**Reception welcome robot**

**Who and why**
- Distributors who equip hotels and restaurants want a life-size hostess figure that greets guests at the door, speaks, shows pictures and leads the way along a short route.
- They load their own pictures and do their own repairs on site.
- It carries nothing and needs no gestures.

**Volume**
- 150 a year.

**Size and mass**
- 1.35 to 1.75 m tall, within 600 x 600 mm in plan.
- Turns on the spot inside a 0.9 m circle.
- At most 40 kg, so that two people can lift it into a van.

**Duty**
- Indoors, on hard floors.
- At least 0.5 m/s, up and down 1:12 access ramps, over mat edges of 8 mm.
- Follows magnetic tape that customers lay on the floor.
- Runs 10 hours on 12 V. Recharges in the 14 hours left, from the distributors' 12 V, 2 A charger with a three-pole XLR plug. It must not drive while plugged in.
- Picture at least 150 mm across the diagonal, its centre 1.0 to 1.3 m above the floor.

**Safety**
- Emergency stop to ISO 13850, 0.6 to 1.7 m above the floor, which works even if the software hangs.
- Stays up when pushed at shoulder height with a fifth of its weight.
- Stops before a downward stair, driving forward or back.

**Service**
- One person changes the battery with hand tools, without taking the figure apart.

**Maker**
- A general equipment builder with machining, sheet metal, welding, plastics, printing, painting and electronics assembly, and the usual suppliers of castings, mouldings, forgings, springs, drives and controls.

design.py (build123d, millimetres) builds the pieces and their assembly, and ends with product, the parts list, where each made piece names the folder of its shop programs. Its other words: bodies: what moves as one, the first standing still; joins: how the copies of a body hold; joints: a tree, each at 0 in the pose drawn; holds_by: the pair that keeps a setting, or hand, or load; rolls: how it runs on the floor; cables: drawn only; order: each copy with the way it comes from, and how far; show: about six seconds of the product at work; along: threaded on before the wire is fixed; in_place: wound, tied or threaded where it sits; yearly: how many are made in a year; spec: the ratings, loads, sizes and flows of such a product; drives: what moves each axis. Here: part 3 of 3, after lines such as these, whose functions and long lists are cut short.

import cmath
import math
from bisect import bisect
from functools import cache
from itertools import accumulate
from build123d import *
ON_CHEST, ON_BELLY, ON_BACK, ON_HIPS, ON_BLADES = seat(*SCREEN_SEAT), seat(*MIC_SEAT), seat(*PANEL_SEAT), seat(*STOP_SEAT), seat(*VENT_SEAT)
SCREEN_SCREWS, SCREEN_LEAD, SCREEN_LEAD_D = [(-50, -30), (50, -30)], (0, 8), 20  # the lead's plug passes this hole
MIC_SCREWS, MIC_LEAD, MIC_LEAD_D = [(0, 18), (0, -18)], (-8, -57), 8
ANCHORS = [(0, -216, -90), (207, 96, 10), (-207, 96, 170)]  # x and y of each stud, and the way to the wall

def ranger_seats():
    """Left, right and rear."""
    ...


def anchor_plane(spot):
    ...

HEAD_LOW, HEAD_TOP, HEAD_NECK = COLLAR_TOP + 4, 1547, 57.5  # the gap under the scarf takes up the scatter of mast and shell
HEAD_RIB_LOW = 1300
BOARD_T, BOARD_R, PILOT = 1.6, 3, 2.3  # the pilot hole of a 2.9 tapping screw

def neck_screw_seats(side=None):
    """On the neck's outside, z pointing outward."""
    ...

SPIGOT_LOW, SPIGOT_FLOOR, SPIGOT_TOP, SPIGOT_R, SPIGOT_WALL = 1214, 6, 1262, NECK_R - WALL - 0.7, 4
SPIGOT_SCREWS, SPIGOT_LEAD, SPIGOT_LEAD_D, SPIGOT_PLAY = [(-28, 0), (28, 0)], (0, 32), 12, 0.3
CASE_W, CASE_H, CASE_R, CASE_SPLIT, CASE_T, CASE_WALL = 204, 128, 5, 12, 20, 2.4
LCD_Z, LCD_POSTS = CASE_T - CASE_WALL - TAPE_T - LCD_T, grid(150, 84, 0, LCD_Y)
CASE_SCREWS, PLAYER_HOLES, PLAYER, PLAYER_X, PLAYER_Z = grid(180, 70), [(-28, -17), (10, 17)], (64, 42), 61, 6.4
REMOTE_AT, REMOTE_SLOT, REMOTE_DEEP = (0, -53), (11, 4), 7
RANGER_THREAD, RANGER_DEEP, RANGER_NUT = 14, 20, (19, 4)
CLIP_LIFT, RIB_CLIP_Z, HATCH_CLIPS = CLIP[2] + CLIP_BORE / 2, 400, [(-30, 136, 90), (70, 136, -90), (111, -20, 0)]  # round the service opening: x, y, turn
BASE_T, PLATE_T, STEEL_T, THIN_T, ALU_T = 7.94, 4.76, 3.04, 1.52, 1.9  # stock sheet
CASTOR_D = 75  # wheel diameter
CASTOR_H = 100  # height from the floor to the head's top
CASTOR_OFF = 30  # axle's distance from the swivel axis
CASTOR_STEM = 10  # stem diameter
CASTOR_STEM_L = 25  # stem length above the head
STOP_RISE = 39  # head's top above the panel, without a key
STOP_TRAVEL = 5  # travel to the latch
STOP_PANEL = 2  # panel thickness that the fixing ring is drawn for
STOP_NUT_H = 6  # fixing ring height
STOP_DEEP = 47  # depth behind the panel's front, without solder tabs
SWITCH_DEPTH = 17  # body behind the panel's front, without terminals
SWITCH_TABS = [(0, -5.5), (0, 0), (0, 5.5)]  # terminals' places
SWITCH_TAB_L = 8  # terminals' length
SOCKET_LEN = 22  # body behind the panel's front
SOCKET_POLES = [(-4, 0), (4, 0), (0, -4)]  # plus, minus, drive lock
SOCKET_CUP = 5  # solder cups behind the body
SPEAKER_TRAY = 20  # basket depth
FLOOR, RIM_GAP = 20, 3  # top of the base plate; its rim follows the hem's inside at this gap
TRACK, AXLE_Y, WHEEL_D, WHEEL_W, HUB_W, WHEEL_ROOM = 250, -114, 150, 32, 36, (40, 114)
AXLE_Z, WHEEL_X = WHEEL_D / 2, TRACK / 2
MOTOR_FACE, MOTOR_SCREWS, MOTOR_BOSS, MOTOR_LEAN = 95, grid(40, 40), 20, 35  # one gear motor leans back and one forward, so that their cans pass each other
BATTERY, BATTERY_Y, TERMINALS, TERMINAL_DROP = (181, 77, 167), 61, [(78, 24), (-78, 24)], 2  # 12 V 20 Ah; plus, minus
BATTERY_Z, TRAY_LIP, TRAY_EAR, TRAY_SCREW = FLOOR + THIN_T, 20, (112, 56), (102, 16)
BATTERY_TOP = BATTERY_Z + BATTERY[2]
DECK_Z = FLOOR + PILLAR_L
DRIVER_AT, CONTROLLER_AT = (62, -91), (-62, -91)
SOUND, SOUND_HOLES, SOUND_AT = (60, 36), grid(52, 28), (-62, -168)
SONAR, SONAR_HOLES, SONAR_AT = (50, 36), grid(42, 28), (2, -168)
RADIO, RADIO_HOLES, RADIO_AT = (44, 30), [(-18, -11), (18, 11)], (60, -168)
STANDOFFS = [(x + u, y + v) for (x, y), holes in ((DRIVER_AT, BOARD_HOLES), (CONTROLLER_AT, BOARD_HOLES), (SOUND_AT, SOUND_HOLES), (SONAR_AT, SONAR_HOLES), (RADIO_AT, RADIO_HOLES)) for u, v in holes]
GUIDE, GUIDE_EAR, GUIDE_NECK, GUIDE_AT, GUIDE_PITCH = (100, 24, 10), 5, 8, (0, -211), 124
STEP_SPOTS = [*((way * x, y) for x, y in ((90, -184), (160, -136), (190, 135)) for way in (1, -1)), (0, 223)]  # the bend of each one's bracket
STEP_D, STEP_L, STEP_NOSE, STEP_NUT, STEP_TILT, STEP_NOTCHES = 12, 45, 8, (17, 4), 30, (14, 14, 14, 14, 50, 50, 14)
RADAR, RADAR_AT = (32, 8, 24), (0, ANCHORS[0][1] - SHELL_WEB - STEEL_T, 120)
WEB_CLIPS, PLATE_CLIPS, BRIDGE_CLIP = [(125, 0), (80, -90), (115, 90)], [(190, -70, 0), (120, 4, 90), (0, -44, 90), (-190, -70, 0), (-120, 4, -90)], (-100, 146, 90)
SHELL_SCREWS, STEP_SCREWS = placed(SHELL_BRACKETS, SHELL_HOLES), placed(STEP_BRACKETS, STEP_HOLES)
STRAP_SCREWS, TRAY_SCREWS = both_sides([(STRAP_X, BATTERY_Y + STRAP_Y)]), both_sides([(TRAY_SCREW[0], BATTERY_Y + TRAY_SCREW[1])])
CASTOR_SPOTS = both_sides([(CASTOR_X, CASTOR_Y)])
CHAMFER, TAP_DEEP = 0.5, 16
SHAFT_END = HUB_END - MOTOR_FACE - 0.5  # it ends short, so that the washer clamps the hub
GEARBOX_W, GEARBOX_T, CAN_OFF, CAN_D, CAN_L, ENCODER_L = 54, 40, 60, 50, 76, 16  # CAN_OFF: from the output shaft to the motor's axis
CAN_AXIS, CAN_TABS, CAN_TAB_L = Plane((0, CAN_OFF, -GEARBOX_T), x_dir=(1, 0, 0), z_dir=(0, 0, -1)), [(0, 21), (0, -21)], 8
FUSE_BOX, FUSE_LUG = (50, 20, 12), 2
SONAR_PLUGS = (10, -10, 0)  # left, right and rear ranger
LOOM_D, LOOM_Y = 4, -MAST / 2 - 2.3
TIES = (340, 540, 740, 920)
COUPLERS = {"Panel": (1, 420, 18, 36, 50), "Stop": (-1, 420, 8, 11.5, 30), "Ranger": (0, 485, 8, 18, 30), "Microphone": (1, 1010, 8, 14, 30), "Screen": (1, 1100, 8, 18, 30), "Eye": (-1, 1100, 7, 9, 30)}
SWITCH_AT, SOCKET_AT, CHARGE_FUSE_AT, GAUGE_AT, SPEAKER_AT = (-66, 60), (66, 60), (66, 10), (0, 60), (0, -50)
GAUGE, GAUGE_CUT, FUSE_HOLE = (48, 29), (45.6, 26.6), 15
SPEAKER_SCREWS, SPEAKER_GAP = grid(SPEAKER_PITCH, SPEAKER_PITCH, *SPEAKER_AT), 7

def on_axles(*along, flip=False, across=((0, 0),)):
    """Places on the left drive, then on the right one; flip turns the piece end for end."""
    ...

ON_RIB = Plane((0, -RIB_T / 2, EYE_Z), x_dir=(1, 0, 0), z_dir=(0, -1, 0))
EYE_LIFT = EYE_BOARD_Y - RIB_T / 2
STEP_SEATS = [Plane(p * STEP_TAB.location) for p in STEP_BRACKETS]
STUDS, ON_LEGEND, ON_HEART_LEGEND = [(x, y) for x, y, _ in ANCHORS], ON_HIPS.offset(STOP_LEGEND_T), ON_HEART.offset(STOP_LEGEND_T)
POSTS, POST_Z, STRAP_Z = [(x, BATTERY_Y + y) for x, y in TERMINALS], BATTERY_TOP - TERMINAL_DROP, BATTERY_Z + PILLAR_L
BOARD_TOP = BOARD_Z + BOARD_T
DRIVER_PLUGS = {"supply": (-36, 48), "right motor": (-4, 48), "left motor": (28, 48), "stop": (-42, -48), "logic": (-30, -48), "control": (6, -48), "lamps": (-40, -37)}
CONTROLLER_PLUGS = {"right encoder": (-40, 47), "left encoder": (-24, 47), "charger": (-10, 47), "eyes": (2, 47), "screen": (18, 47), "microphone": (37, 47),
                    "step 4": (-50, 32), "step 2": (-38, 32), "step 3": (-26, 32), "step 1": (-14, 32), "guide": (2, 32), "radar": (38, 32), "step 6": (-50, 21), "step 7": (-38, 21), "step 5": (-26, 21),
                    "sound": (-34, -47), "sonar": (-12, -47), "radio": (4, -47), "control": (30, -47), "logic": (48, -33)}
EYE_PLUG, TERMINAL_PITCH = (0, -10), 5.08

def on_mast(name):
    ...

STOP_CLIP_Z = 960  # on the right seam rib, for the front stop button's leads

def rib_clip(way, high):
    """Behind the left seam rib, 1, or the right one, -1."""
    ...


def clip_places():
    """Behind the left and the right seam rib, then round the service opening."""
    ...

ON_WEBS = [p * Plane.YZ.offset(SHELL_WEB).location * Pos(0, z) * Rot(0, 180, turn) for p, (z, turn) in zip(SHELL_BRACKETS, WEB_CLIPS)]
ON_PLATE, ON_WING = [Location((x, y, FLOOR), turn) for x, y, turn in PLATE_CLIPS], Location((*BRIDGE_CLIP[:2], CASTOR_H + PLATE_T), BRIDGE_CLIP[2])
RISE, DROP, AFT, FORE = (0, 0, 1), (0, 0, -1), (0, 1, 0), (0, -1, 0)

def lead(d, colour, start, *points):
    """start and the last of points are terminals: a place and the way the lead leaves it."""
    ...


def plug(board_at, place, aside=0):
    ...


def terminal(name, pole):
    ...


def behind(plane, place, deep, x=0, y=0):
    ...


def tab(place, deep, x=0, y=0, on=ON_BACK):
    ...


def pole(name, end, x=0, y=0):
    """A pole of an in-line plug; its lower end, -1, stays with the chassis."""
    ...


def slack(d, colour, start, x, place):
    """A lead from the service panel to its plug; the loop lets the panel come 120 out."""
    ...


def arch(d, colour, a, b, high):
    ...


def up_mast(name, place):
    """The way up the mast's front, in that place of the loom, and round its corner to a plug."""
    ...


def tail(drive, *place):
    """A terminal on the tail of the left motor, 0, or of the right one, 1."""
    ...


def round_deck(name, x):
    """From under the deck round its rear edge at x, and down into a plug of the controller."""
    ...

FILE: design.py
def over_deck(name, x):
    """From the right shell bracket up past the battery at x, and down into a plug of the controller."""
    (u, v, _), _ = end = controller(name)
    return (x, 32, DECK_Z - 24), ((x + u) / 2, -14, BOARD_TOP + 50), (u, v + 8, BOARD_TOP + 46), end


def clipped(place, x=0):
    return [tuple((place * Pos(x, y, CLIP_LIFT)).position) for y in (-14, -5, 5, 14)]


def in_clip(k, x=0):
    return clipped(clip_places()[k], x)


def ranger_lead(k, *way):
    """Along the shell through its clips; the loop lets the plug come out of the service opening."""
    seat, x = ranger_seats()[k], 5 * (1, -1, 0)[k]
    start = tuple(seat.from_local_coords((0, 0, -RANGER_DEEP))), tuple(-seat.z_dir)
    return lead(3, "black", start, *way, (x - 20, 140, 536), (x - 24, 112, 478), (x - 24, 76, 478), (x - 10, 48, 524), (x, 22, 520), pole("Ranger", 1, y=-x))


driver, controller = lambda name, aside=0: plug(DRIVER_AT, DRIVER_PLUGS[name], aside), lambda name: plug(CONTROLLER_AT, CONTROLLER_PLUGS[name])
FUSED = (POSTS[0][0] + 10 - FUSE_BOX[0], POSTS[0][1], BATTERY_TOP + 1 + FUSE_BOX[2] / 2), (-1, 0, 0)
MINUS = (*POSTS[1], POST_Z + 2), RISE
SWITCH_IN, SWITCH_OUT, SWITCH_LAMP = (tab(SWITCH_AT, SWITCH_DEPTH + SWITCH_TAB_L, *p) for p in SWITCH_TABS)
FEED, SWITCHED, RETURN, LOCK, LAMPS, *VOICE = [(4, 12), (4, 4), (-4, 12), (-4, 4), (-4, -4), (4, -12), (-4, -12)]  # poles of the panel's plug
HEAD_LOOP = [(32 - 32 * math.cos(k * math.pi / 4), -26 - 2.5 * k, 1330 + 32 * math.sin(k * math.pi / 4)) for k in range(9)]  # lets the head lift 200 while the grommet is fitted

def cables():
    socket = lambda place, x, y, high=7: ((place[0] + x, place[1] + y, BOARD_TOP + high), RISE)
    voice = lambda x: (behind(ON_BACK, SPEAKER_AT, SPEAKER_GAP + SPEAKER_TRAY + 2.3, x, -31), tuple(-ON_BACK.z_dir))
    case, player, down_chest = lambda *p: tuple(ON_CHEST.from_local_coords(p)), PLAYER_Z + BOARD_T, tuple(-ON_CHEST.y_dir)
    charge_plus, charge_minus, drive_lock = (tab(SOCKET_AT, SOCKET_LEN + SOCKET_CUP, *p) for p in SOCKET_POLES)
    steps = [(tuple(p.from_local_coords((0, 0, STEP_L - STEP_NOSE))), tuple(p.z_dir)) for p in STEP_SEATS]
    poles = list(zip((1, -1), ("red", "black"), CAN_TABS))
    to_heart = lambda way: (*clipped(rib_clip(-1, STOP_CLIP_Z), 1.2 * way), (-200 - 2 * way, 11, 1000 + 4 * way), (-180, 2, 1016 + 4 * way), (-140, -20, 1018 + 4 * way), (-80, -48, 1004 + 6 * way), (-22, -66, 982 + 13 * way),
                            tab((0, 0), STOP_DEEP + ALU_T, y=14 * way, on=ON_HEART_LEGEND))
    return [
        lead(3.6, "red", FUSED, (18, 80, 214), (20, 50, 284), (25, 18, 350), pole("Panel", -1, *FEED)),
        slack(3.6, "red", SWITCH_IN, 58, FEED),
        slack(3.6, "red", SWITCH_OUT, 70, SWITCHED),
        lead(3.6, "red", pole("Panel", -1, *SWITCHED), (28, 2, 320), (29, -6, 233), terminal("supply", 1)),
        lead(3.6, "black", MINUS, (-64, 80, 231), (-10, 48, 243), (21, 14, 231), (23.5, -18, 213), terminal("supply", -1)),
        lead(3.6, "green", MINUS, (-86, 85, BATTERY_TOP + 22), (-108, 82, BATTERY_TOP + 22), (-116, 80, BATTERY_TOP - 12), (*TRAY_SCREWS[1], 90), ((*TRAY_SCREWS[1], BATTERY_Z + 4), RISE)),
        lead(3, "black", MINUS, (-70, 80, 250), (-10, 44, 310), (17, 18, 360), pole("Panel", -1, *RETURN)),
        slack(3, "black", charge_minus, -52, RETURN),
        slack(2, "black", tab(GAUGE_AT, 20, 14), 22, LAMPS),
        lead(2, "black", pole("Panel", -1, *LAMPS), (18, -8, 362), (22, -50, 310), (22, -118, 258), driver("lamps")),
        lead(3, "black", tab(GAUGE_AT, 20, 14), behind(ON_BACK, (-26, 66), 58), SWITCH_LAMP),
        lead(3, "red", SWITCH_OUT, behind(ON_BACK, (-40, 56), 46), tab(GAUGE_AT, 20, -14)),
        lead(2, "red", charge_plus, behind(ON_BACK, CHARGE_FUSE_AT, 66, y=26), tab(CHARGE_FUSE_AT, 46, y=4)),
        lead(3, "red", tab(CHARGE_FUSE_AT, 46, y=-4), behind(ON_BACK, (44, 10), 66), behind(ON_BACK, (-44, 44), 56), SWITCH_IN),
        slack(2, "yellow", drive_lock, -64, LOCK),
        lead(2, "yellow", pole("Panel", -1, *LOCK), (20, 0, 356), (16, -28, 314), (-50, -38, 280), controller("charger")),
        *(slack(1.6, colour, voice(3 * way), 4 * way, place) for way, colour, place in zip((1, -1), ("white", "blue"), VOICE)),
        *(lead(1.6, colour, pole("Panel", -1, *place), (20 + 3 * way, -34, 350), (-34 + 3 * way, -124, 290), socket(SOUND_AT, 10 + 2 * way, 13, 9)) for way, colour, place in zip((1, -1), ("white", "blue"), VOICE)),
        *(lead(2.6, colour, tail(0, *p, CAN_TAB_L), (-44, -76 + 14 * way, 124 + 18 * way), (-34, -38 + 4 * way, 146 + 10 * way), (30, -26 + 3 * way, 170), (80 + 5 * way, 2, 182), (90 + 3 * way, 2, 206), terminal("left motor", way))
          for way, colour, p in poles),
        *(lead(2.6, colour, tail(1, *p, CAN_TAB_L), (45, -144 - 12 * way, 127 + 20 * way), (47, -116, 150 + 14 * way), (46 + 3 * way, -50, 178), (54 + 3 * way, 0, 186), (58 + 3 * way, 0, 208), terminal("right motor", -way))
          for way, colour, p in poles),
        lead(3, "grey", tail(0, 0, 0, ENCODER_L), (-58, -72, 130), (-68, -44, 150), *round_deck("left encoder", -74)),
        lead(3, "grey", tail(1, 0, 0, ENCODER_L), (58, -148, 136), (52, -140, 168), (-20, -110, 176), (-96, -50, 166), *round_deck("right encoder", -106)),
        lead(4, "grey", ((*GUIDE_AT, FLOOR + GUIDE_EAR + GUIDE_NECK), RISE), (-12, -211, 66), (-32, -198, 104), (-36, -176, 160), (-38, -100, 166), *round_deck("guide", -42)),
        lead(3, "grey", (Vector(RADAR_AT) + Vector(RADAR[0], -RADAR[1]) / 2, (1, 0, 0)), (36, -192, 130), (28, -164, 164), (-6, -90, 164), *round_deck("radar", -28)),
        lead(3, "grey", steps[0], (74, -178, 86), (26, -187, 88), (7, -190, 96), *clipped(ON_WEBS[0], -1.6), (3, -187, 155), (6, -172, 172), (-4, -110, 184), (-40, -50, 172), *round_deck("step 1", -52)),
        lead(3, "grey", steps[1], (-74, -178, 86), (-26, -187, 88), (-7, -190, 96), *clipped(ON_WEBS[0], 1.6), (-4, -187, 155), (-14, -174, 168), (-44, -144, 174), (-62, -100, 164), *round_deck("step 2", -66)),
        lead(3, "grey", steps[2], (172, -123, 80), (186, -112, 62), (190, -100, 31), *clipped(ON_PLATE[0]), (186, -36, 25), (172, -14, 25), (152, -1, 25), *clipped(ON_PLATE[1], -1.6), (88, -3, 25), (60, -24, 25), (32, -42, 25), *clipped(ON_PLATE[2], -1.6), (-30, -46, 31), (-46, -42, 56), *round_deck("step 3", -59)),
        lead(3, "grey", steps[3], (-172, -123, 80), (-186, -112, 62), (-190, -100, 31), *clipped(ON_PLATE[3]), (-186, -36, 25), (-172, -14, 25), (-152, 0, 25), *clipped(ON_PLATE[4]), (-92, 4, 31), (-86, 4, 48), (-90, 3, 100), (-96, 2, DECK_Z + 10), *over_deck("step 4", -96)[1:]),
        lead(3, "grey", steps[4], (183, 123, 77), *clipped(ON_WEBS[1]), (185, 60, 74), (172, 26, 46), (152, 10, 29), *clipped(ON_PLATE[1], 1.6), (86, 1, 25), (58, -20, 25), (31, -38, 25), *clipped(ON_PLATE[2], 1.6), (-32, -40, 29), (-62, -30, 56), (-80, -14, DECK_Z - 28), (-82, 4, DECK_Z + 10), *over_deck("step 5", -80)[1:]),
        lead(3, "grey", steps[5], (-186, 128, 92), (-180, 119, 109), *clipped(ON_WEBS[2], -1.6), (-187, 62, 120), *over_deck("step 6", -174)),
        lead(3, "grey", steps[6], (-4, 207, 92), (-40, 162, 116), *clipped(ON_WING), (-160, 136, 113), *clipped(ON_WEBS[2], 1.6), (-184, 63, 124), *over_deck("step 7", -166)),
        arch(3, "red", driver("logic"), controller("logic"), 30),
        arch(4, "grey", driver("control"), controller("control"), 56),
        lead(3, "grey", controller("sound"), (-95, -139, 225), (-84, -146.5, 235), (-73, -154, 225), socket(SOUND_AT, -10, 13)),
        arch(4, "grey", controller("sonar"), socket(SONAR_AT, 0, 13), 44),
        arch(3, "grey", controller("radio"), socket(RADIO_AT, -4, 11), 68),
        *(lead(3, "black", socket(SONAR_AT, x, -13), (x - 6, -166, 280), (x / 2 - 26, -70, 316), (x / 2 - 28, 6, 356), (x / 2 - 6, 24 - x / 3, 412), pole("Ranger", -1, y=-x / 2)) for x in SONAR_PLUGS),
        ranger_lead(0, (134, -150, 282), (184, -60, 312), (208, 4, 344), *in_clip(0), (204, 34, 444), (156, 120, 520), (90, 152, 545), *in_clip(2)),
        ranger_lead(1, (-134, -150, 282), (-184, -60, 312), (-208, 4, 344), *in_clip(1), (-204, 34, 444), (-160, 116, 520), (-112, 150, 545), *in_clip(3, 1.6)),
        ranger_lead(2, (-14, 222, 172), (-90, 214, 250), (-110, 204, 340), *in_clip(4), (-112, 166, 500), (-104, 157, 538), *in_clip(3, -1.6)),
        lead(LOOM_D, "yellow", driver("stop"), (12, -112, 254), (-4, -40, 270), *up_mast("Stop", -1.5)),
        lead(1.8, "yellow", pole("Stop", 1, y=2.5), (-26, 1.5, 470), (-74, 40, 456), (-90, 66, 520), (-48, 62, 630), (-12, 70, 666), tab((0, 0), STOP_DEEP + ALU_T, y=-14, on=ON_LEGEND)),
        lead(1.8, "yellow", tab((0, 0), STOP_DEEP + ALU_T, y=14, on=ON_LEGEND), (-14, 70, 696), (-54, 56, 750), (-104, 28, 824), (-160, 13, 878), (-198, 11, 916), *to_heart(-1)),
        lead(1.8, "yellow", pole("Stop", 1, y=-2.5), (-26, 6.5, 470), (-84, 42, 454), (-106, 66, 520), (-116, 60, 640), (-116, 46, 740), (-118, 20, 830), (-166, 12, 872), (-202, 11, 914), *to_heart(1)),
        lead(LOOM_D, "black", controller("eyes"), (-32, -30, 258), *up_mast("Eye", -0.5)),
        lead(LOOM_D, "black", pole("Eye", 1), (-18, 14, 1150), (-4, 31, 1184), (*SPIGOT_LEAD, SPIGOT_LOW - 6), (*SPIGOT_LEAD, SPIGOT_LOW + 3), (*SPIGOT_LEAD, SPIGOT_LOW + 12), (0, 18, SPIGOT_TOP), (0, -16, HEAD_RIB_LOW - 4), *HEAD_LOOP,
             (0, -46, 1366), (0, -54, 1390), (behind(ON_RIB, EYE_PLUG, 1 - EYE_LIFT), AFT)),
        lead(LOOM_D, "black", controller("screen"), (-22, -30, 258), *up_mast("Screen", 0.5)),
        lead(3, "black", pole("Screen", 1), (36, -2, 1138), (54, -14, 1114), (36, -30, 1088), (4, -42, 1098), behind(ON_CHEST, SCREEN_LEAD, 28, -5), behind(ON_CHEST, SCREEN_LEAD, 5, -5), behind(ON_CHEST, SCREEN_LEAD, -5.2, -0.4),
             behind(ON_CHEST, SCREEN_LEAD, -player - 1.6, 11), (case(PLAYER_X - PLAYER[0] / 2, SCREEN_LEAD[1], player + 1.8), (-1, 0, 0))),
        lead(0.5, "orange", (case(PLAYER_X, -19.5, player + 1), down_chest), case(PLAYER_X, -34, player + 1), (case(PLAYER_X, -42, LCD_Z), IN_CHEST)),
        *(lead(0.8, colour, (case(x, REMOTE_AT[1], CASE_T - REMOTE_DEEP), IN_CHEST), case(x + 10, -44, player + 1), (case(x + PLAYER_X - 20, -PLAYER[1] / 2, player - 0.8), down_chest)) for x, colour in ((-2, "red"), (0, "black"), (2, "white"))),
        lead(LOOM_D, "black", controller("microphone"), (-10, -30, 258), *up_mast("Microphone", 1.5)),
        lead(LOOM_D, "black", pole("Microphone", 1), (23, 0, 1043), (42, 0, 1052), (61, -2, 1042), (68, -4, 1016), (54, -20, 880), (22, -36, 760), behind(ON_BELLY, MIC_LEAD, 50), (behind(ON_BELLY, MIC_LEAD, -2), tuple(-ON_BELLY.z_dir))),
    ]


# ---------------------------------------------------------------- product
def copies(name, first, last=None):
    return [f"{name}-{k}" for k in range(first, (last or first) + 1)]


def made(material, finish):
    return {"material": material, "finish": finish}


def unit(name, material, finish, grams, *threads, **more):
    return {"bought": name, "material": material, "finish": finish, "grams": grams, **({"threads": list(threads)} if threads else {}), **more}


def thread(d, pitch, start, end, male=False):
    return {"male": male, "d": d, "pitch": pitch, "from": list(start), "to": list(end)}


def put(names, way=None, travel=0):
    return {"put": [names] if isinstance(names, str) else names, **({"from": [round(v, 4) for v in way], "travel": travel} if way else {})}


def group(name, way, travel, *steps):
    return [{"group": name, "steps": list(steps)}, put("@" + name, way, travel)]


def drive_steps(k):
    """The gear motor comes down between the cheeks along its lean, and then outward."""
    plane = Plane(on_axles(0)[k - 1])
    out, up = tuple(plane.z_dir), tuple(plane.y_dir)
    path = [[round(v, 2) for v in move] for move in (plane.z_dir * -(SHAFT_END + 2), plane.y_dir * 130)]
    return [{"put": [f"{n}-{k}" for n in ("Gearbox", "Motor", "Encoder", "Output shaft")], "path": path}, put(copies("Motor screw", 4 * k - 3, 4 * k), out, 40),
            put(f"Key-{k}", up, 15), put([f"Wheel bush-{k}", f"Wheel hub-{k}", f"Tyre-{k}"], out, 50), put(f"Axle washer-{k}", out, 10), put(f"Axle screw-{k}", out, 25)]


def step_sensor_steps(k):
    up = STEP_SEATS[k - 1].z_dir
    return group(f"step sensor {k}", RISE, 30, put(f"Step bracket-{k}"), put(f"Step sensor-{k}", tuple(up), 20), put(f"Step sensor nut-{2 * k - 1}", tuple(up), 45), put(f"Step sensor nut-{2 * k}", tuple(-up), 15))


def ranger_steps(k):
    out = ranger_seats()[k].z_dir
    return [put(f"Ranger-{k + 1}", tuple(out), 30), put(f"Ranger nut-{k + 1}", tuple(-out), 280)]


def anchor_steps(k):
    out = anchor_plane(ANCHORS[k]).x_dir
    return group(f"anchor {k + 1}", tuple(-out), 340, put(ANCHOR_NAMES[k]), put(copies("Dowel", 2 * k + 1, 2 * k + 2), tuple(out), 15))


ANCHOR_NAMES, DRIVES = ("Shell anchor-1", "Left anchor-1", "Right anchor-1"), ((1, "left"), (2, "right"))
CORNERS = ("rear left", "rear right")
CHEST, BELLY, REAR, HIPS = (tuple(p.z_dir) for p in (ON_CHEST, ON_BELLY, ON_BACK, ON_HIPS))
IN_CHEST, IN_BELLY, IN_REAR, IN_HIPS = (tuple(-p.z_dir) for p in (ON_CHEST, ON_BELLY, ON_BACK, ON_HIPS))
castor = lambda k: [f"Castor {n}-{k}" for n in ("head", "fork", "wheel")]
GEAR_MOTOR = "flat spur gear motor 12 V 4 A, 38:1, 79 rpm, 3 N m, keyed shaft 12 mm for 400 N radial load, with Hall encoder"
CASTOR = "swivel castor, stem or bolt hole 75 x 25, M10 x 25, 60 kg"
WHEEL = "drive wheel 150 x 32, rubber on nylon, steel centre, bore 12 with keyway"
STOP, SWITCH = "emergency stop button 22 mm, 40 mm head, twist release, 1 NC", "lit round rocker switch, hole 23, 12 V lamp, 20 A 12 V"
FUSE = "panel fuse holder with 3 A fuse 6.3 x 32"
SPEAKER, MICROPHONE = "full-range loudspeaker 78 x 78 x 34, 4 ohm, 10 W", "conference microphone 96 mm with blue LED ring, 5 V 0.5 W"
WHITE, BLACK_STEEL = made("ABS", "#f1f1ee gloss paint"), made("mild steel S235", "black paint")
MADE = {
    **dict.fromkeys(("Body front", "Body back", "Head back", "Left ear", "Right ear", "Screen back", "Screen bezel"), WHITE), "Head front": {**WHITE, "inside": "black paint"},
    **dict.fromkeys(("Seam rib", "Shell anchor", "Left anchor", "Right anchor", "Neck spigot"), made("ABS", "white plastic")),
    **dict.fromkeys(("Head rib", "Eye bracket"), made("ABS", "black plastic")),
    "Visor": made("acrylic", "#0c0e12 clear"), "Eye lens": made("acrylic", "white plastic"),
    **dict.fromkeys(("Motor cradle", "Castor bridge", "Shell bracket", "Step bracket", "Battery tray", "Battery strap"), made("mild steel S235", "zinc steel")),
    **dict.fromkeys(("Base plate", "Mast", "Mast foot", "Crossbar"), BLACK_STEEL),
    "Pillar": made("aluminium 6061-T6", "aluminium"),
    "Deck": made("aluminium 5052-H32", "aluminium"), **dict.fromkeys(("Service panel", "Vent panel"), made("aluminium 5052-H32", "black paint")),
    "Driver board": made("FR4", "green"), "Controller board": made("FR4", "green"), "Eye board": made("FR4", "black")}
STANDARD = {
    "ISO4762 M5x8": ["Tray screw", "Terminal screw", "Step screw"], "ISO4762 M5x10": ["Bracket screw"],
    "ISO4762 M5x12": ["Motor screw", "Cradle screw", "Bridge screw", "Guide screw", "Spigot screw", "Mast screw", "Pillar screw"],
    "ISO10642 M5x20": ["Post screw"], "ISO7040 M10": ["Castor nut"], "ISO7089 M10": ["Castor washer"],
    "ISO7380 M3x6": ["Board screw"], "ISO7380 M3x16": ["Speaker screw"], "ISO7380 M4x6": ["Panel screw"], "ISO10642 M3x8": ["Neck screw"],
    "TAPPING 2.9x9.5": ["Eye screw", "Case screw", "Socket screw"], "TAPPING 2.2x6.5": ["Player screw"], "ISO10511 M3": ["Speaker nut"], "ISO7089 M5": ["Spigot washer"], "ISO2338 3x10": ["Dowel", "Seam dowel"],
    "INSERT M3x5": ["Neck insert", "Eye insert", "Screen insert"], "INSERT M4x4": ["Panel insert"],
    "STUD M6x25": ["Shell stud"], "DIN466 M6": ["Shell nut"], "STANDOFF M3x10": ["Standoff"]}
UNITS = {
    "Gearbox": unit(GEAR_MOTOR, "zinc alloy", "zinc alloy", 620, *(thread(5, 0.8, (*p, 0), (*p, -10)) for p in MOTOR_SCREWS)),
    "Motor": unit(GEAR_MOTOR, "steel", "black paint", 620), "Encoder": unit(GEAR_MOTOR, "PA6", "black plastic", 20), "Output shaft": unit(GEAR_MOTOR, "steel", "steel", 85, thread(5, 0.8, (0, 0, SHAFT_END), (0, 0, SHAFT_END - TAP_DEEP))),
    "Wheel bush": unit(WHEEL, "zinc steel", "zinc steel", 73), "Wheel hub": unit(WHEEL, "PA6", "grey plastic", 170), "Tyre": unit(WHEEL, "rubber", "black rubber", 190),
    "Key": unit("parallel key DIN6885 A 4 x 4 x 20, steel C45", "steel C45", "bright steel", 2.4),
    "Axle washer": unit("heavy washer DIN7349 M5, 15 x 2, zinc steel", "zinc steel", "zinc steel", 2.4),
    "Axle screw": unit("socket cap screw M5 x 12, 8.8, with thread lock coating DIN 267-27", "zinc steel", "zinc steel", 3, thread(5, 0.8, (0, 0, 0), (0, 0, -12), True)),
    "Thumb screw": unit("knurled thumb screw M3 x 10, low, head 12 x 2.5", "stainless steel 303", "stainless steel", 2.6, thread(3, 0.5, (0, 0, 0), (0, 0, -10), True)),
    "Castor head": unit(CASTOR, "zinc steel", "zinc steel", 63, thread(CASTOR_STEM, 1.5, (0, 0, 0), (0, 0, CASTOR_STEM_L), True)),
    "Castor fork": unit(CASTOR, "zinc steel", "zinc steel", 118), "Castor wheel": unit(CASTOR, "rubber", "grey", 101),
    "Strap screw": unit("knurled thumb screw M5 x 12, with collar, head 20 x 11.5", "stainless steel 303", "stainless steel", 16, thread(5, 0.8, (0, 0, 0), (0, 0, -12), True)),
    "Battery": unit("sealed lead-acid battery 12 V 20 Ah, 181 x 77 x 167", "ABS", "dark grey plastic", 6000, *(thread(5, 0.8, (*p, BATTERY[2] - TERMINAL_DROP), (*p, BATTERY[2] - TERMINAL_DROP - 10)) for p in TERMINALS)),
    "Battery cushion": unit("self-adhesive foam strip 150 x 25 x 10", "foam", "black foam", 4),
    "Fuse holder": unit("insulated bolt-on fuse holder for an M5 post, with 20 A blade fuse", "PA6", "red plastic", 22),
    **{f"{name} plug": unit(f"keyed in-line connector pair, {ways}-way, {amps} A, on a self-adhesive base", "PA6", "white plastic", grams)
       for name, ways, amps, grams in (("Panel", 8, 23, 36), ("Ranger", 6, 3, 4), ("Microphone", 4, 3, 3), ("Stop", 3, 3, 2.5), ("Screen", 6, 3, 4), ("Eye", 2, 3, 2))},
    "Neck grommet": unit("split rubber grommet, hole 12, panel 6, cable 4", "rubber", "black rubber", 1.5),
    "Lead clip": unit("self-adhesive cable clip 14 x 14, for bundles to 7 mm, nylon", "PA6", "white plastic", 0.5),
    "Cable tie": unit("cable tie 4.8 x 200, nylon", "PA6", "white plastic", 1, flexible=True),
    "Sound module": unit("offline speech recognition and voice module with line input and 10 W amplifier, 12 V", "FR4", "blue", 22),
    "Sonar module": unit("three-channel ultrasonic ranging module, 5 V 0.2 W", "FR4", "blue", 16), "Radio receiver": unit("radio receiver module 433 MHz for a hand remote, 5 V 0.05 W", "FR4", "green", 7),
    "Ranger": unit("closed ultrasonic transducer 40 kHz, 22 mm, barrel M14 x 1", "ABS", "#1c1c1e plastic", 9, thread(RANGER_THREAD, 1, (0, 0, 0), (0, 0, 4.5 - RANGER_DEEP), True)),
    "Ranger nut": unit("thin nut M14 x 1, 19 x 4, nylon", "PA6", "black plastic", 0.7, thread(RANGER_THREAD, 1, (0, 0, 0), (0, 0, RANGER_NUT[1]))),
    "Radar": unit("radar distance sensor 60 GHz, self-adhesive, 32 x 24 x 8, I2C, 5 V 0.3 W", "ABS", "black plastic", 8),
    "Guide sensor": unit("magnetic tape guide sensor, 8 points, serial output, 12 V 0.5 W", "ABS", "black plastic", 60),
    "Step sensor": unit("diffuse photoelectric sensor M12 x 1, background suppression at 60 mm, NPN, 12 V 0.2 W", "brass, nickel-plated", "nickel", 20, thread(STEP_D, 1, (0, 0, 0.5), (0, 0, STEP_L - 5), True)),
    "Step sensor nut": unit("thin nut M12 x 1, 17 x 4, brass", "brass, nickel-plated", "nickel", 4.6, thread(STEP_D, 1, (0, 0, 0), (0, 0, STEP_NUT[1]))),
    "Display": unit("7 inch LCD panel 800 x 480, 165 x 100 x 3.5, 5 V 2 W", "glass", "#2fb8f0 gloss", 110),
    "Display tape": unit("double-sided foam tape 1 mm, laid as a frame 165 x 100", "foam", "black foam", 0.5), "Display pad": unit("self-adhesive foam pad 6 x 1.5", "foam", "black foam", 0.02),
    "Media player": unit("media player board for a 7 inch LCD, 5 V 1.5 W, microSD, USB, audio out", "FR4", "green", 16),
    "Remote eye": unit("infrared receiver 38 kHz in a filter case 11 x 4 x 7, 5 V", "PC", "black plastic", 0.5),
    "Microphone": unit(MICROPHONE, "ABS", "#262b45 plastic", 130, *(thread(3, 0.5, (*p, 0), (*p, 7)) for p in MIC_SCREWS)), "Microphone ring": unit(MICROPHONE, "PC", "#b9ccff plastic", 4),
    "Scarf": unit("neck scarf 500 x 500", "fabric", "#40303e fabric", 25),
    "Stop button": unit(STOP, "pa6", "black plastic", 14, thread(22, 1.5, (0, 0, -13), (0, 0, -0.5), True)), "Stop head": unit(STOP, "pa6", "red plastic", 14),
    "Stop nut": unit(STOP, "pa6", "grey plastic", 4, thread(22, 1.5, (0, 0, -STOP_PANEL - STOP_NUT_H), (0, 0, -STOP_PANEL))), "Stop contacts": unit(STOP, "pa6", "grey plastic", 17),
    "Stop legend": unit("yellow legend disc 60 x 0.8 for a 22 mm button", "PC", "yellow plastic", 2.3),
    "Main switch": unit(SWITCH, "pa6", "black plastic", 6.5), "Rocker": unit(SWITCH, "pc", "red plastic", 2.5),
    "Charge socket": unit("XLR panel socket, female, 3-pole, D size, 16 A", "zinc alloy", "nickel", 24),
    "Charge fuse holder": unit(FUSE, "bakelite", "black plastic", 9, thread(FUSE_HOLE, 1, (0, 0, -12), (0, 0, 0), True), thread(9, 1, (0, 0, 3), (0, 0, -4))),
    "Charge fuse cap": unit(FUSE, "bakelite", "black plastic", 5, thread(9, 1, (0, 0, -3), (0, 0, 3), True)),  # drawn in one with its fuse
    "Charge fuse holder nut": unit(FUSE, "brass, nickel-plated", "nickel", 3, thread(FUSE_HOLE, 1, (0, 0, 0), (0, 0, 3))),
    "Battery gauge": unit("battery gauge 12 V 0.1 W, bar display, 48 x 29, snap-in", "ABS", "black plastic", 18),
    "Speaker frame": unit(SPEAKER, "zinc steel", "zinc steel", 112), "Speaker magnet": unit(SPEAKER, "hard ferrite", "black ferrite", 62),
    "Speaker cone": unit(SPEAKER, "paper", "black paper", 3, flexible=True), "Speaker terminals": unit(SPEAKER, "tinned brass on fibre board", "tin", 0.5),
    "Speaker gasket": unit("self-adhesive foam ring 80 x 71 x 8", "foam", "black foam", 1),
    "Speaker spacer": unit("round spacer M3 x 7, bore 3.2, outside 6, nylon", "nylon", "white plastic", 0.2)}
HALVES = ("Body front-1", "Body back-1")
HEAD_HALVES = ("Head front-1", "Head back-1")

product = {
    "name": "Hostess welcome robot",
    "yearly": 150,
    "pieces": {**{name: {"folder": name.lower().replace(" ", "_"), **how} for name, how in MADE.items()}, **{name: {"bought": size} for size, names in STANDARD.items() for name in names}, **UNITS},
    "bodies": {
        "frame": ["Base plate-1"],
        **{f"{side} wheel": [f"{n}-{k}" for n in ("Output shaft", "Key", "Wheel bush", "Wheel hub", "Tyre", "Axle washer", "Axle screw")] for k, side in DRIVES},
        **{f"{corner} {body}": [f"Castor {piece}-{k}"] for k, corner in enumerate(CORNERS, 1) for body, piece in (("fork", "fork"), ("castor wheel", "wheel"))},
        "stop head": ["Stop head-1"], "front stop head": ["Stop head-2"], "rocker": ["Rocker-1"]},
    # The seams of body and head are filled and given their last coat after cementing, not piece by piece
    # Every machine screw without a lock nut gets thread locker, weak on thumb screws and in plastic; it isn't listed
    "joins": [
        [*HALVES, "glue"], *([f"Seam rib-{k}", HALVES[k > 2], "glue"] for k in (1, 2, 3, 4)), *([f"Seam rib-{k}", f"Seam rib-{k + 2}", "glue"] for k in (1, 2)),
        *([f"Seam dowel-{k + 1}", f"Seam rib-{k // 3 + 1}", "glue"] for k in range(6)),
        *([name, HALVES[k > 0], "glue"] for k, name in enumerate(ANCHOR_NAMES)), *([f"Dowel-{k + 1}", ANCHOR_NAMES[k // 2], "glue"] for k in range(6)),
        *(["Neck spigot-1", half, "glue"] for half in HALVES), *([n, "Neck spigot-1", "press"] for n in copies("Neck insert", 1, 3)),
        *([f"Lead clip-{k}", on, "glue"] for k, on in enumerate(("Seam rib-3", "Seam rib-4", *[HALVES[1]] * len(HATCH_CLIPS), *copies("Shell bracket", 1, 3), *["Base plate-1"] * len(PLATE_CLIPS), "Castor bridge-1", "Seam rib-4"), 1)),
        ["Radar-1", "Shell bracket-1", "glue"], *([n, "Body back-1", "press"] for n in copies("Panel insert", 1, 8)),
        [*HEAD_HALVES, "glue"], ["Visor-1", "Head front-1", "glue"], *([n, half, "glue"] for n in ("Head rib-1", "Left ear-1", "Right ear-1") for half in HEAD_HALVES),
        *([n, "Eye board-1", "glue"] for n in copies("Eye lens", 1, 2)), *([n, "Eye bracket-1", "press"] for n in copies("Eye insert", 1, 2)),
        *([n, "Screen back-1", "press"] for n in copies("Screen insert", 1, 2)), ["Remote eye-1", "Screen bezel-1", "glue"],
        *(["Display tape-1", n, "glue"] for n in ("Screen bezel-1", "Display-1")), *([n, "Screen back-1", "glue"] for n in copies("Display pad", 1, 4)),
        ["Main switch-1", "Service panel-1", "snap"], ["Battery gauge-1", "Service panel-1", "snap"], ["Speaker gasket-1", "Service panel-1", "glue"],
        ["Battery cushion-1", "Battery strap-1", "glue"], *([f"{name} plug-1", "Mast-1", "glue"] for name in COUPLERS),
        *([f"Shell stud-{k}", f"Shell bracket-{k}", "press"] for k in (1, 2, 3)), *([n, "Deck-1", "press"] for n in copies("Standoff", 1, len(STANDOFFS))),
        ["Mast-1", "Mast foot-1", "weld"], ["Mast-1", "Crossbar-1", "weld"],  # MIG fillets all round
        *([n, "Mast-1", "tie"] for n in copies("Cable tie", 1, len(TIES)))],
    "joints": [
        *({"name": f"{side} wheel", "type": "hinge", "on": "frame", "moves": f"{side} wheel", "at": [(3 - 2 * k) * WHEEL_X, AXLE_Y, AXLE_Z], "axis": [1, 0, 0]} for k, side in DRIVES),
        *({"name": f"{corner} swivel", "type": "hinge", "on": "frame", "moves": f"{corner} fork", "at": [*p, CASTOR_H], "axis": [0, 0, 1]} for corner, p in zip(CORNERS, CASTOR_SPOTS)),
        *({"name": f"{corner} castor wheel", "type": "hinge", "on": f"{corner} fork", "moves": f"{corner} castor wheel", "at": [x, y + CASTOR_OFF, CASTOR_D / 2], "axis": [1, 0, 0]} for corner, (x, y) in zip(CORNERS, CASTOR_SPOTS)),
        {"name": "stop", "type": "slide", "on": "frame", "moves": "stop head", "at": behind(ON_LEGEND, (0, 0), -STOP_RISE), "axis": IN_HIPS, "range": [0, STOP_TRAVEL], "holds_by": ["Stop button-1", "Stop head-1"]},
        {"name": "front stop", "type": "slide", "on": "frame", "moves": "front stop head", "at": behind(ON_HEART_LEGEND, (0, 0), -STOP_RISE), "axis": AFT, "range": [0, STOP_TRAVEL], "holds_by": ["Stop button-2", "Stop head-2"]},
        {"name": "main switch", "type": "hinge", "on": "frame", "moves": "rocker", "at": behind(ON_BACK, SWITCH_AT, -ALU_T), "axis": tuple(-ON_BACK.x_dir), "range": [0, 20], "holds_by": ["Main switch-1", "Rocker-1"]}],
    "drives": [{"joint": f"{side} wheel", "by": [f"Gearbox-{k}", f"Output shaft-{k}"], "rated": 3, "peak": 6.3, "speed": 474} for k, side in DRIVES],
    "rolls": {"along": [0, -1, 0], "wheels": [*([f"{side} wheel", f"Tyre-{k}"] for k, side in DRIVES), *([f"{corner} castor wheel", f"Castor wheel-{k}"] for k, corner in enumerate(CORNERS, 1))]},
    # Rails. 12 V, 18 A at peak, in 2.5 mm2: battery, 20 A fuse on its plus post, panel plug, main switch, driver board.
    #   The 2 A charger plugs into an XLR socket, which joins ahead of the switch through a 3 A fuse; the third pole (yellow) blocks driving.
    #   12 V motor rail, 16 A at most: from the driver's 16 A relay, which closes on a precharged rail. Its coil runs through the closed contacts of both stop buttons, in series (yellow).
    #     The same contacts gate the bridges' inputs, so that a stop brakes even with a welded relay. The controller reads them and waits for a new start command.
    #   12 V logic rail, 2 A: from the driver's resettable fuse and low-voltage disconnect to the controller, and on to the guide sensor, the step sensors and the sound module.
    #     At 11.5 V the controller parks on the level and asks for the charger. At 11.2 V the disconnect drops this rail, the relay, the gauge and the switch's lamp,
    #     and stays off, drawing 0.1 mA, until the main switch is turned off and on.
    #   12 V gate rail, 20 mA: the higher of logic rail and motor rail, through two diodes, to the bridges' gate drivers and comparators.
    #   5 V, 2 A: from the controller's converter to encoders, sonar module, radar, radio receiver, eyes, screen and microphone.
    #   5 V, 2 mA: from a regulator on the driver's logic rail to the four shunt amplifiers and the divider that sets their limit.
    # Each motor (0.66 ohm, 4 A rated; shunts, their amplifiers and comparators hold its 18 A of stall current to 8 A): two half bridges on the driver, red and black 1.5 mm2 leads.
    # Encoders, guide sensor, seven step sensors, radar and radio receiver: a grey cable each to the controller. Clips keep the step sensors' cables off tyres and castors.
    # Rangers: black cables, clipped along the shell, to one plug on the mast that faces the service opening, and from there to the sonar module.
    # The microphone and the screen's sound go through the controller board to the sound module, which recognises speech, answers, and feeds the loudspeaker (white and blue).
    # Eyes, screen, microphone and stop buttons: four cables tied to the mast. The stop buttons' plug lies behind the service panel, the others behind the vent panel.
    # The green lead bonds the chassis to battery minus.
    # On controller and driver, 5 V leads end in JST PH plugs, the stop button's in a latching VH and the others in XH; like plugs have like supply pins.
    # Leads end in ring lugs, sleeved push-on receptacles or keyed plugs; only the plugs on the mast are drawn
    "cables": cables() if __name__ == "__main__" else [],
    "order": [
        put("Base plate-1"), put("Guide sensor-1", RISE, 20), put(copies("Guide screw", 1, 2), RISE, 20),
        *(step for k in range(1, len(STEP_SPOTS) + 1) for step in step_sensor_steps(k)), put(copies("Step screw", 1, len(STEP_SCREWS)), RISE, 60),
        *(step for k in (1, 2, 3) for step in group(f"bracket {k}", RISE, 60, put(f"Shell bracket-{k}"), put(f"Shell stud-{k}", DROP, 30))), put(copies("Bracket screw", 1, 6), RISE, 140), put("Radar-1", FORE, 40),
        *(put(f"Lead clip-{k}", tuple(Plane(p).z_dir), 15) for k, p in enumerate(ON_WEBS, 6)), put(copies("Lead clip", 9, 13), RISE, 15),
        *group("drives", RISE, 120, put("Motor cradle-1"), *drive_steps(1), *drive_steps(2)), put(copies("Cradle screw", 1, 4), RISE, 150),
        *group("castors", RISE, 90, put("Castor bridge-1"), put(castor(1), DROP, 50), put(castor(2), DROP, 50), put(copies("Castor washer", 1, 2), RISE, 30), put(copies("Castor nut", 1, 2), RISE, 30)),
        put(copies("Bridge screw", 1, 4), RISE, 60), put("Lead clip-14", RISE, 15),
        *group("mast", RISE, 200, put("Mast-1"), put("Mast foot-1", DROP, 20), put("Crossbar-1", RISE, 20)), put(copies("Mast screw", 1, 4), RISE, 200),
        put("Battery tray-1", RISE, 200), put(copies("Tray screw", 1, 2), RISE, 30), put(copies("Pillar", 1, 6), RISE, 60), put(copies("Post screw", 1, 6), DROP, 20),
        *group("deck", RISE, 30, put("Deck-1"), put(copies("Standoff", 1, len(STANDOFFS)), DROP, 15)), put(copies("Pillar screw", 1, 4), RISE, 25),
        put(["Driver board-1", "Controller board-1", "Sound module-1", "Sonar module-1", "Radio receiver-1"], RISE, 30), put(copies("Board screw", 1, len(STANDOFFS)), RISE, 30),
        put("Battery-1", RISE, 200), *group("strap", RISE, 30, put("Battery strap-1"), put("Battery cushion-1", DROP, 15)), put(copies("Strap screw", 1, 2), RISE, 30),
        put("Fuse holder-1", RISE, 20), put(copies("Terminal screw", 1, 2), RISE, 30),
        *(put(f"{name} plug-1", tuple(Plane(on_mast(name)).x_dir), 20) for name in COUPLERS), {"put": copies("Cable tie", 1, len(TIES)), "in_place": "tied"},
        *group("body", RISE, 1250, put("Body front-1"), *ranger_steps(0), *ranger_steps(1),
               *group("screen", CHEST, 40, put("Screen back-1"), put(copies("Screen insert", 1, 2), IN_CHEST, 10), put("Media player-1", CHEST, 20), put(copies("Player screw", 1, 2), CHEST, 15), put(copies("Display pad", 1, 4), CHEST, 10),
                      *group("bezel", CHEST, 20, put("Screen bezel-1"), put("Remote eye-1", CHEST, 10), put("Display tape-1", IN_CHEST, 15), put("Display-1", IN_CHEST, 15)), put(copies("Case screw", 1, 4), IN_CHEST, 25)),
               put(copies("Thumb screw", 1, 2), IN_CHEST, 30), put(["Microphone-1", "Microphone ring-1"], BELLY, 50), put(copies("Thumb screw", 3, 4), IN_BELLY, 30),
               put("Stop legend-2", FORE, 10), put(["Stop button-2", "Stop head-2"], FORE, 25), put("Stop nut-2", AFT, 20), put("Stop contacts-2", AFT, 20),
               *anchor_steps(0), put(copies("Seam rib", 1, 2), AFT, 20), put(copies("Seam dowel", 1, 6), AFT, 15),
               *group("back", AFT, 60, put("Body back-1"), put(copies("Panel insert", 1, 4), REAR, 15), put(copies("Panel insert", 5, 8), AFT, 15),
                      put("Stop legend-1", HIPS, 10), put(["Stop button-1", "Stop head-1"], HIPS, 25), put("Stop nut-1", IN_HIPS, 20), put("Stop contacts-1", IN_HIPS, 20),
                      *ranger_steps(2), *anchor_steps(1), *anchor_steps(2), put(copies("Seam rib", 3, 4), FORE, 20),
                      {"put": ["Lead clip-1"], "path": [[-40, 0, 0], [0, -40, 0]]}, {"put": ["Lead clip-2", "Lead clip-15"], "path": [[40, 0, 0], [0, -40, 0]]}, put(copies("Lead clip", 3, 5), IN_REAR, 240))),
        *({"put": [f"Shell nut-{k}"], "path": [[0, 0, 20], [-x, 30, 60], [0, 0, 160], [0, 120, 0]]} for k, (x, _) in enumerate(STUDS[1:], 1)),  # by hand, through the service opening
        *group("neck", RISE, 40, put("Neck spigot-1"), *(put(f"Neck insert-{k + 1}", tuple(p.z_dir), 15) for k, p in enumerate(neck_screw_seats()))),
        put(copies("Spigot washer", 1, 2), RISE, 50), put(copies("Spigot screw", 1, 2), RISE, 60), put("Neck grommet-1", RISE, 60),
        *group("head", RISE, 40, put("Head front-1"), put("Visor-1", AFT, 140),
               *group("eyes", AFT, 110, put("Eye bracket-1"), put(copies("Eye insert", 1, 2), AFT, 10), put("Eye board-1", FORE, 20), put(copies("Eye screw", 1, 4), FORE, 20), put(copies("Eye lens", 1, 2), FORE, 20),
                      put("Head rib-1", AFT, 20), put(copies("Thumb screw", 5, 6), AFT, 20)),
               put("Head back-1", AFT, 30), put("Left ear-1", (1, 0, 0), 30), put("Right ear-1", (-1, 0, 0), 30)),
        *(put(f"Neck screw-{k + 1}", tuple(p.z_dir), 30) for k, p in enumerate(neck_screw_seats())), {"put": ["Scarf-1"], "in_place": "tied"},
        put("Vent panel-1", AFT, 20), put(copies("Panel screw", 5, 8), AFT, 20),
        *group("panel", REAR, 70, put("Service panel-1"), put(["Main switch-1", "Rocker-1"], REAR, 30), put("Charge socket-1", REAR, 35), put(copies("Socket screw", 1, 2), REAR, 20),
               put(["Charge fuse holder-1", "Charge fuse cap-1"], REAR, 55), put("Charge fuse holder nut-1", IN_REAR, 55), put("Battery gauge-1", REAR, 30), put("Speaker gasket-1", IN_REAR, 15),
               put(copies("Speaker screw", 1, 4), REAR, 20), put(copies("Speaker spacer", 1, 4), IN_REAR, 20), put([f"Speaker {n}-1" for n in ("frame", "magnet", "cone", "terminals")], IN_REAR, 30), put(copies("Speaker nut", 1, 4), IN_REAR, 45)),
        put(copies("Panel screw", 1, 4), REAR, 20)],
    "show": [
        {"move": {"main switch": 20}, "seconds": 0.4}, {"light": True, "seconds": 0.6},
        {"move": {"roll": 600}, "seconds": 2},
        {"move": {"roll": 530, **{f"{corner} swivel": 180 for corner in CORNERS}}, "seconds": 1},
        {"move": {"roll": 0}, "seconds": 2}],
    "spec": {"size": [508, 516, HEAD_TOP], "grams": 30000, "volts": 12, "run_hours": 10},
}
